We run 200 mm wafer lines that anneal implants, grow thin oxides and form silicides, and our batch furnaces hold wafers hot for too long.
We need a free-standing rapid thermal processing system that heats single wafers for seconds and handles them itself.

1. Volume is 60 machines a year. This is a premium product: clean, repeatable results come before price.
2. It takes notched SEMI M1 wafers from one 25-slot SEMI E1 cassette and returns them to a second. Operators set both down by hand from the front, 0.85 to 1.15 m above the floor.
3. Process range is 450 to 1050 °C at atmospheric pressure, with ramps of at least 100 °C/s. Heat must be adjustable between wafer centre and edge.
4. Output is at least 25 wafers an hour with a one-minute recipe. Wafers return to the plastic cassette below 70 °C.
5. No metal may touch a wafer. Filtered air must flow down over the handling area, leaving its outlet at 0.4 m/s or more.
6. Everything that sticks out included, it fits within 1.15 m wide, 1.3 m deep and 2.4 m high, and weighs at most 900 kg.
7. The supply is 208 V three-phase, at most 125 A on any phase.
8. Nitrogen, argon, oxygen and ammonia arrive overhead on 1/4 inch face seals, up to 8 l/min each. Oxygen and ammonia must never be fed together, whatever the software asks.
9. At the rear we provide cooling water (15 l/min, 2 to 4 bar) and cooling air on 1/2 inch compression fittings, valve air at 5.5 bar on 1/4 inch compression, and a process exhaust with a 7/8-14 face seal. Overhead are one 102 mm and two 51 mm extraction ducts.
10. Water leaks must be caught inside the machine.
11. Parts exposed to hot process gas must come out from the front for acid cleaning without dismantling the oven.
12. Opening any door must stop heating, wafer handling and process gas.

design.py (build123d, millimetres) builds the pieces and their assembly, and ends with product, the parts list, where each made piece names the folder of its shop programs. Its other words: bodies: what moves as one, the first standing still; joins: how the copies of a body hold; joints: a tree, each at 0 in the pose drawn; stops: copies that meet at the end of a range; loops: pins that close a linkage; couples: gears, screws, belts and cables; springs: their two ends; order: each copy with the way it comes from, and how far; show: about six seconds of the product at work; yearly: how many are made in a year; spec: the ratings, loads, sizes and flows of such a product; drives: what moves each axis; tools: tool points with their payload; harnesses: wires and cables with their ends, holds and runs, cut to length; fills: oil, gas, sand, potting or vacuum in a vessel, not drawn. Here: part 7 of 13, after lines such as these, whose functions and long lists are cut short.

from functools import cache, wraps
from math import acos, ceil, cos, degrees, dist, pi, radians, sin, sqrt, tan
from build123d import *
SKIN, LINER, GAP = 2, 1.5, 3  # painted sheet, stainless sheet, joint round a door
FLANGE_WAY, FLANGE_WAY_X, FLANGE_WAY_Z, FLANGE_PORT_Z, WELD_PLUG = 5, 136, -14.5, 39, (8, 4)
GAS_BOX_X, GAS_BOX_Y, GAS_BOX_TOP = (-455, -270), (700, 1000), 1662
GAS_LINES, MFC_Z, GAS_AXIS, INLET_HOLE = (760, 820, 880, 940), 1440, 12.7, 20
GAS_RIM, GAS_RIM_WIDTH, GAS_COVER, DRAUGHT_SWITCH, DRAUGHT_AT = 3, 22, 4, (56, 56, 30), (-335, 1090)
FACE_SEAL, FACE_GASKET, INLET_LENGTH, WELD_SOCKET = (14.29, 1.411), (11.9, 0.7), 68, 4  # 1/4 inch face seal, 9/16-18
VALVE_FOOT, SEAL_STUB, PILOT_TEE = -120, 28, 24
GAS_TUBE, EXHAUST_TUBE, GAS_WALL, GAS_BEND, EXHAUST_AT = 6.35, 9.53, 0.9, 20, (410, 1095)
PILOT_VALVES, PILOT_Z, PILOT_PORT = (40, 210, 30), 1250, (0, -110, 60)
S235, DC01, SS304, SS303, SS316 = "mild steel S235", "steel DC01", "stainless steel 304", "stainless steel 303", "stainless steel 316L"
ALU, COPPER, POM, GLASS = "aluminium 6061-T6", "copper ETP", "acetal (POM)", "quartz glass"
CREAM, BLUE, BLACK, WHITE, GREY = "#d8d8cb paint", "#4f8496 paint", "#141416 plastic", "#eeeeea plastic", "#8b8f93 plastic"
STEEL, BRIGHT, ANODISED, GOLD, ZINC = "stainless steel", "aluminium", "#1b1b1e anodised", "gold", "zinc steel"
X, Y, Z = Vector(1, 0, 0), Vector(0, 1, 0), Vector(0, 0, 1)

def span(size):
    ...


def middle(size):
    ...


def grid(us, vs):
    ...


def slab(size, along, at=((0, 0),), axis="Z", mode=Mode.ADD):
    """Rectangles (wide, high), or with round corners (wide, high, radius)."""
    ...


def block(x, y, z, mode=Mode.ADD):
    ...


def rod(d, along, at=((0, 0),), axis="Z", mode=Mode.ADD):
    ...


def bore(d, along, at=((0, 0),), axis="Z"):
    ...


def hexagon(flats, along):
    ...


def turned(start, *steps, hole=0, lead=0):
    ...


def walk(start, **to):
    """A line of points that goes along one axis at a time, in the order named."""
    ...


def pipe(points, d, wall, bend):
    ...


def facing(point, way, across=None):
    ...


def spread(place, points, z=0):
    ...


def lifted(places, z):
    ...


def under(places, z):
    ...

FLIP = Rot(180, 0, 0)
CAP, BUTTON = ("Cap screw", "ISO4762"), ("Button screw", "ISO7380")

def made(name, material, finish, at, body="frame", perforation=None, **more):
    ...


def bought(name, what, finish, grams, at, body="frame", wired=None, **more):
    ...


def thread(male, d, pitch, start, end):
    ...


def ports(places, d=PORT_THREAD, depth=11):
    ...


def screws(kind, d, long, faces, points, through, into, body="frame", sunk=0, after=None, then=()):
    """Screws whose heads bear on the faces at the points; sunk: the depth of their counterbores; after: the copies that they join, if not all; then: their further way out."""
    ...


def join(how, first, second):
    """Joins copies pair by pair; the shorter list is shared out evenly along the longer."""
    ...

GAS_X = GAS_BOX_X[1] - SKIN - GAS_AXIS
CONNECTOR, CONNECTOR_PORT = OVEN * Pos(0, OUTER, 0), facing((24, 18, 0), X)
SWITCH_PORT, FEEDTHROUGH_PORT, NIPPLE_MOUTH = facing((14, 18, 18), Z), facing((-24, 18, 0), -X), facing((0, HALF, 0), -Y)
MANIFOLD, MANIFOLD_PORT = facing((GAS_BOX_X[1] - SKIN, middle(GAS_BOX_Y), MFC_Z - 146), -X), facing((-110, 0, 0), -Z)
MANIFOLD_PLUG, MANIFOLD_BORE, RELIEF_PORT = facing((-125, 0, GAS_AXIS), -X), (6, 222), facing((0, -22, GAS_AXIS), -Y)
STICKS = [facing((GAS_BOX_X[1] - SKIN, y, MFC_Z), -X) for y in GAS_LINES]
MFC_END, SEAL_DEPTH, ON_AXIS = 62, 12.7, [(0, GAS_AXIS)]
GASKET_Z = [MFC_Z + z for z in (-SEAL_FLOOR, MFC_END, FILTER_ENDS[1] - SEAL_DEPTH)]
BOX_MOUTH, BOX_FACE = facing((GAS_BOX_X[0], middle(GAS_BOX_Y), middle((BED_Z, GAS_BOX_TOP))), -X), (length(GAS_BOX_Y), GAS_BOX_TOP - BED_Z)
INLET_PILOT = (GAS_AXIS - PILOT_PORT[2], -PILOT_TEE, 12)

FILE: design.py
@bought("Gas inlet", "air-opened diaphragm valve, normally closed, with welded check valve, 1/4 inch face seals, female inlet and male outlet", STEEL, 330,
        spread(Pos(), grid([GAS_X], GAS_LINES), GASKET_Z[2] + FACE_GASKET[1]), material=SS316, wired={"hose": ("fitting", facing(INLET_PILOT, -Z))},
        threads=[thread(True, *FACE_SEAL, 0, SEAL_DEPTH), thread(False, *FACE_SEAL, INLET_LENGTH, INLET_LENGTH - SEAL_DEPTH)])
def make_gas_inlet():
    with BuildPart() as p:
        rod(FACE_SEAL[0], (0, 46))  # the works' line comes through the box's roof, and is joined inside it
        hexagon(19.05, (46, INLET_LENGTH))
        block((-12, 11), 26, (16, 42))  # it shuts with the outlet valve, and so cuts the whole stick off from the supply
        rod(34, (-69, -12), [(0, 29)], "X")
        slab((10, 10), (-PILOT_TEE - 5, 0), [(INLET_PILOT[0], 29)], "Y")
        rod(9, (INLET_PILOT[2], 29), [INLET_PILOT[:2]])
        bore(FACE_SEAL[0], (INLET_LENGTH - SEAL_DEPTH - 0.4, INLET_LENGTH))
        with Locations((0, 0, INLET_LENGTH - SEAL_DEPTH - 0.7)):
            Torus(7.85 / 2, 0.7)
        bore(4.6, (0, INLET_LENGTH))
    return p.part


STUBS = [*spread(Pos(), grid([GAS_X], GAS_LINES), MANIFOLD.position.Z + 10), MANIFOLD * RELIEF_PORT, CONNECTOR * SWITCH_PORT]


@bought("Face seal stub", "male face seal connector 1/4 inch, weld end", STEEL, 25, STUBS, material=SS316, threads=[thread(True, *FACE_SEAL, SEAL_STUB, SEAL_STUB - SEAL_DEPTH)])
def make_face_seal_stub():
    with BuildPart() as p:
        turned(0, (GAS_TUBE, 7), (FACE_SEAL[0], SEAL_STUB))
        hexagon(15.9, (7, 13))
        bore(4.6, (0, SEAL_STUB))
    return p.part


def face_seal_nut():
    hexagon(19.05, (-SEAL_DEPTH, 8))
    bore(FACE_SEAL[0], (-SEAL_DEPTH, 0))
    bore(4.6, (0, 6))


@bought("Relief valve", "welded relief valve, opens at 70 mbar, FFKM seat, 1/4 inch female face seal", STEEL, 80, lifted(STUBS[-2], SEAL_STUB + FACE_GASKET[1]), material=SS316,
        threads=[thread(False, *FACE_SEAL, -SEAL_DEPTH, 0)])
def make_relief_valve():
    with BuildPart() as p:
        face_seal_nut()  # backs up the tube's pressure switch, and vents into the exhausted box
        turned(8, (20, 34), (10, 42))
        bore(6, (30, 42))
    return p.part


@bought("Tube switch", "pressure switch with welded 316L diaphragm, opens at 15 mbar, 24 V 1 A, 1/4 inch female face seal", STEEL, 130, lifted(STUBS[-1], SEAL_STUB + FACE_GASKET[1]), material=SS316,
        wired={"lead": ("lead", facing((-16, 0, 28), -X))}, threads=[thread(False, *FACE_SEAL, -SEAL_DEPTH, 0)])
def make_tube_switch():
    with BuildPart() as p:
        face_seal_nut()  # shuts off gas and lamps at half of the 30 mbar that the flat quartz tube is good for
        rod(30, (8, 36))
        rod(8, (-16, 0), [(0, 28)], "X")
    return p.part


@bought("Face seal gasket", "face seal gasket 1/4 inch, 11.9 x 5.6 x 0.7", STEEL, 0.5, [Pos(GAS_X, y, z) for z in GASKET_Z for y in GAS_LINES] + lifted(STUBS, SEAL_STUB), material=SS316)
def make_face_seal_gasket():
    with BuildPart() as p:
        turned(0, FACE_GASKET, hole=5.6)
    return p.part


@made("Gas manifold", SS316, STEEL, MANIFOLD)
def make_gas_manifold():
    with BuildPart() as p:
        block((-125, 110), (-22, 10), (0, 25))
        ports([MANIFOLD_PLUG], *MANIFOLD_BORE)
        ports([MANIFOLD_PLUG], WELD_PLUG[0] + 0.1, WELD_PLUG[1])
        ports([RELIEF_PORT], 4.6, 22)
        ports([MANIFOLD_PORT], 6.4, WELD_SOCKET)
        ports([MANIFOLD_PORT], 4.6, GAS_AXIS)
        bore(4.6, (0, 10), [(middle(GAS_BOX_Y) - y, GAS_AXIS) for y in GAS_LINES], "Y")
    return p.part


@bought("Pilot valves", "manifold of four 3/2 solenoid valves 24 V 1 W, with outlets through its base", GREY, 650, facing((GAS_BOX_X[1], middle(GAS_BOX_Y), PILOT_Z), X, -Z), material=ALU,
        wired={"coils": ("D-sub 9", facing((PILOT_VALVES[0] / 2, -60, 15), X)), "air": ("fitting", facing((0, -PILOT_VALVES[1] / 2 + 15, PILOT_VALVES[2] + 8), Z)), **{k: ("fitting", Pos(0, y - middle(GAS_BOX_Y), -12) * FLIP) for k, y in enumerate(GAS_LINES)}})
def make_pilot_valves():
    with BuildPart() as p:
        cased(*PILOT_VALVES)
        rod(9, (-12, 0), [(0, y - middle(GAS_BOX_Y)) for y in GAS_LINES])
        rod(12, (0, PILOT_VALVES[2] + 8), [(0, 15 - PILOT_VALVES[1] / 2)])
        slab((PILOT_VALVES[0], 18), (PILOT_VALVES[2], PILOT_VALVES[2] + 22), grid([0], range(-45, 76, 40)))
    return p.part


GAS_ENDS = [place.position for place in lifted([MANIFOLD * MANIFOLD_PORT, CONNECTOR * CONNECTOR_PORT], -WELD_SOCKET)]
GAS_SPAN = GAS_ENDS[1] - GAS_ENDS[0]
GAS_WAY = [*walk((0, 0, 0), x=GAS_SPAN.X + 56, y=GAS_SPAN.Y, z=GAS_SPAN.Z), tuple(GAS_SPAN)]


@made("Gas pipe", SS316, STEEL, Pos(GAS_ENDS[0]))
def make_gas_pipe():
    with BuildPart() as p:
        pipe(GAS_WAY, GAS_TUBE, GAS_WALL, GAS_BEND)
    return p.part


join("weld", ["Face seal stub", "Feedthrough"], ["Gas manifold"] * 5 + ["Gas connector"] * 2)  # TIG
join("weld", ["Gas duct", "Gas box foot", "Gas box rim"], "Gas box")  # TIG
join("snap", "Gas box grommet", "Gas box")
join("weld", "Gas pipe", ["Gas manifold", "Gas connector"])  # TIG: outside the box the line has no joint that opens
screws(BUTTON, 4, 8, under(STICKS, -SKIN), [(-9, -34.5), (9, 34.5)], "Gas box", "Flow controller")  # MFC foot
screws(BUTTON, 5, 10, under(MANIFOLD, -SKIN), grid(span(120), [14]), "Gas box", "Gas manifold")
screws(BUTTON, 4, 10, lifted(BOX_MOUTH, GAS_RIM + GAS_COVER), grid(span(BOX_FACE[0] - 28), (-340, 0, 340)), "Gas box cover", "Gas box rim", then=[lambda place: Vector(1.5, middle(GAS_BOX_Y) - place.position.Y), Z * 1200])
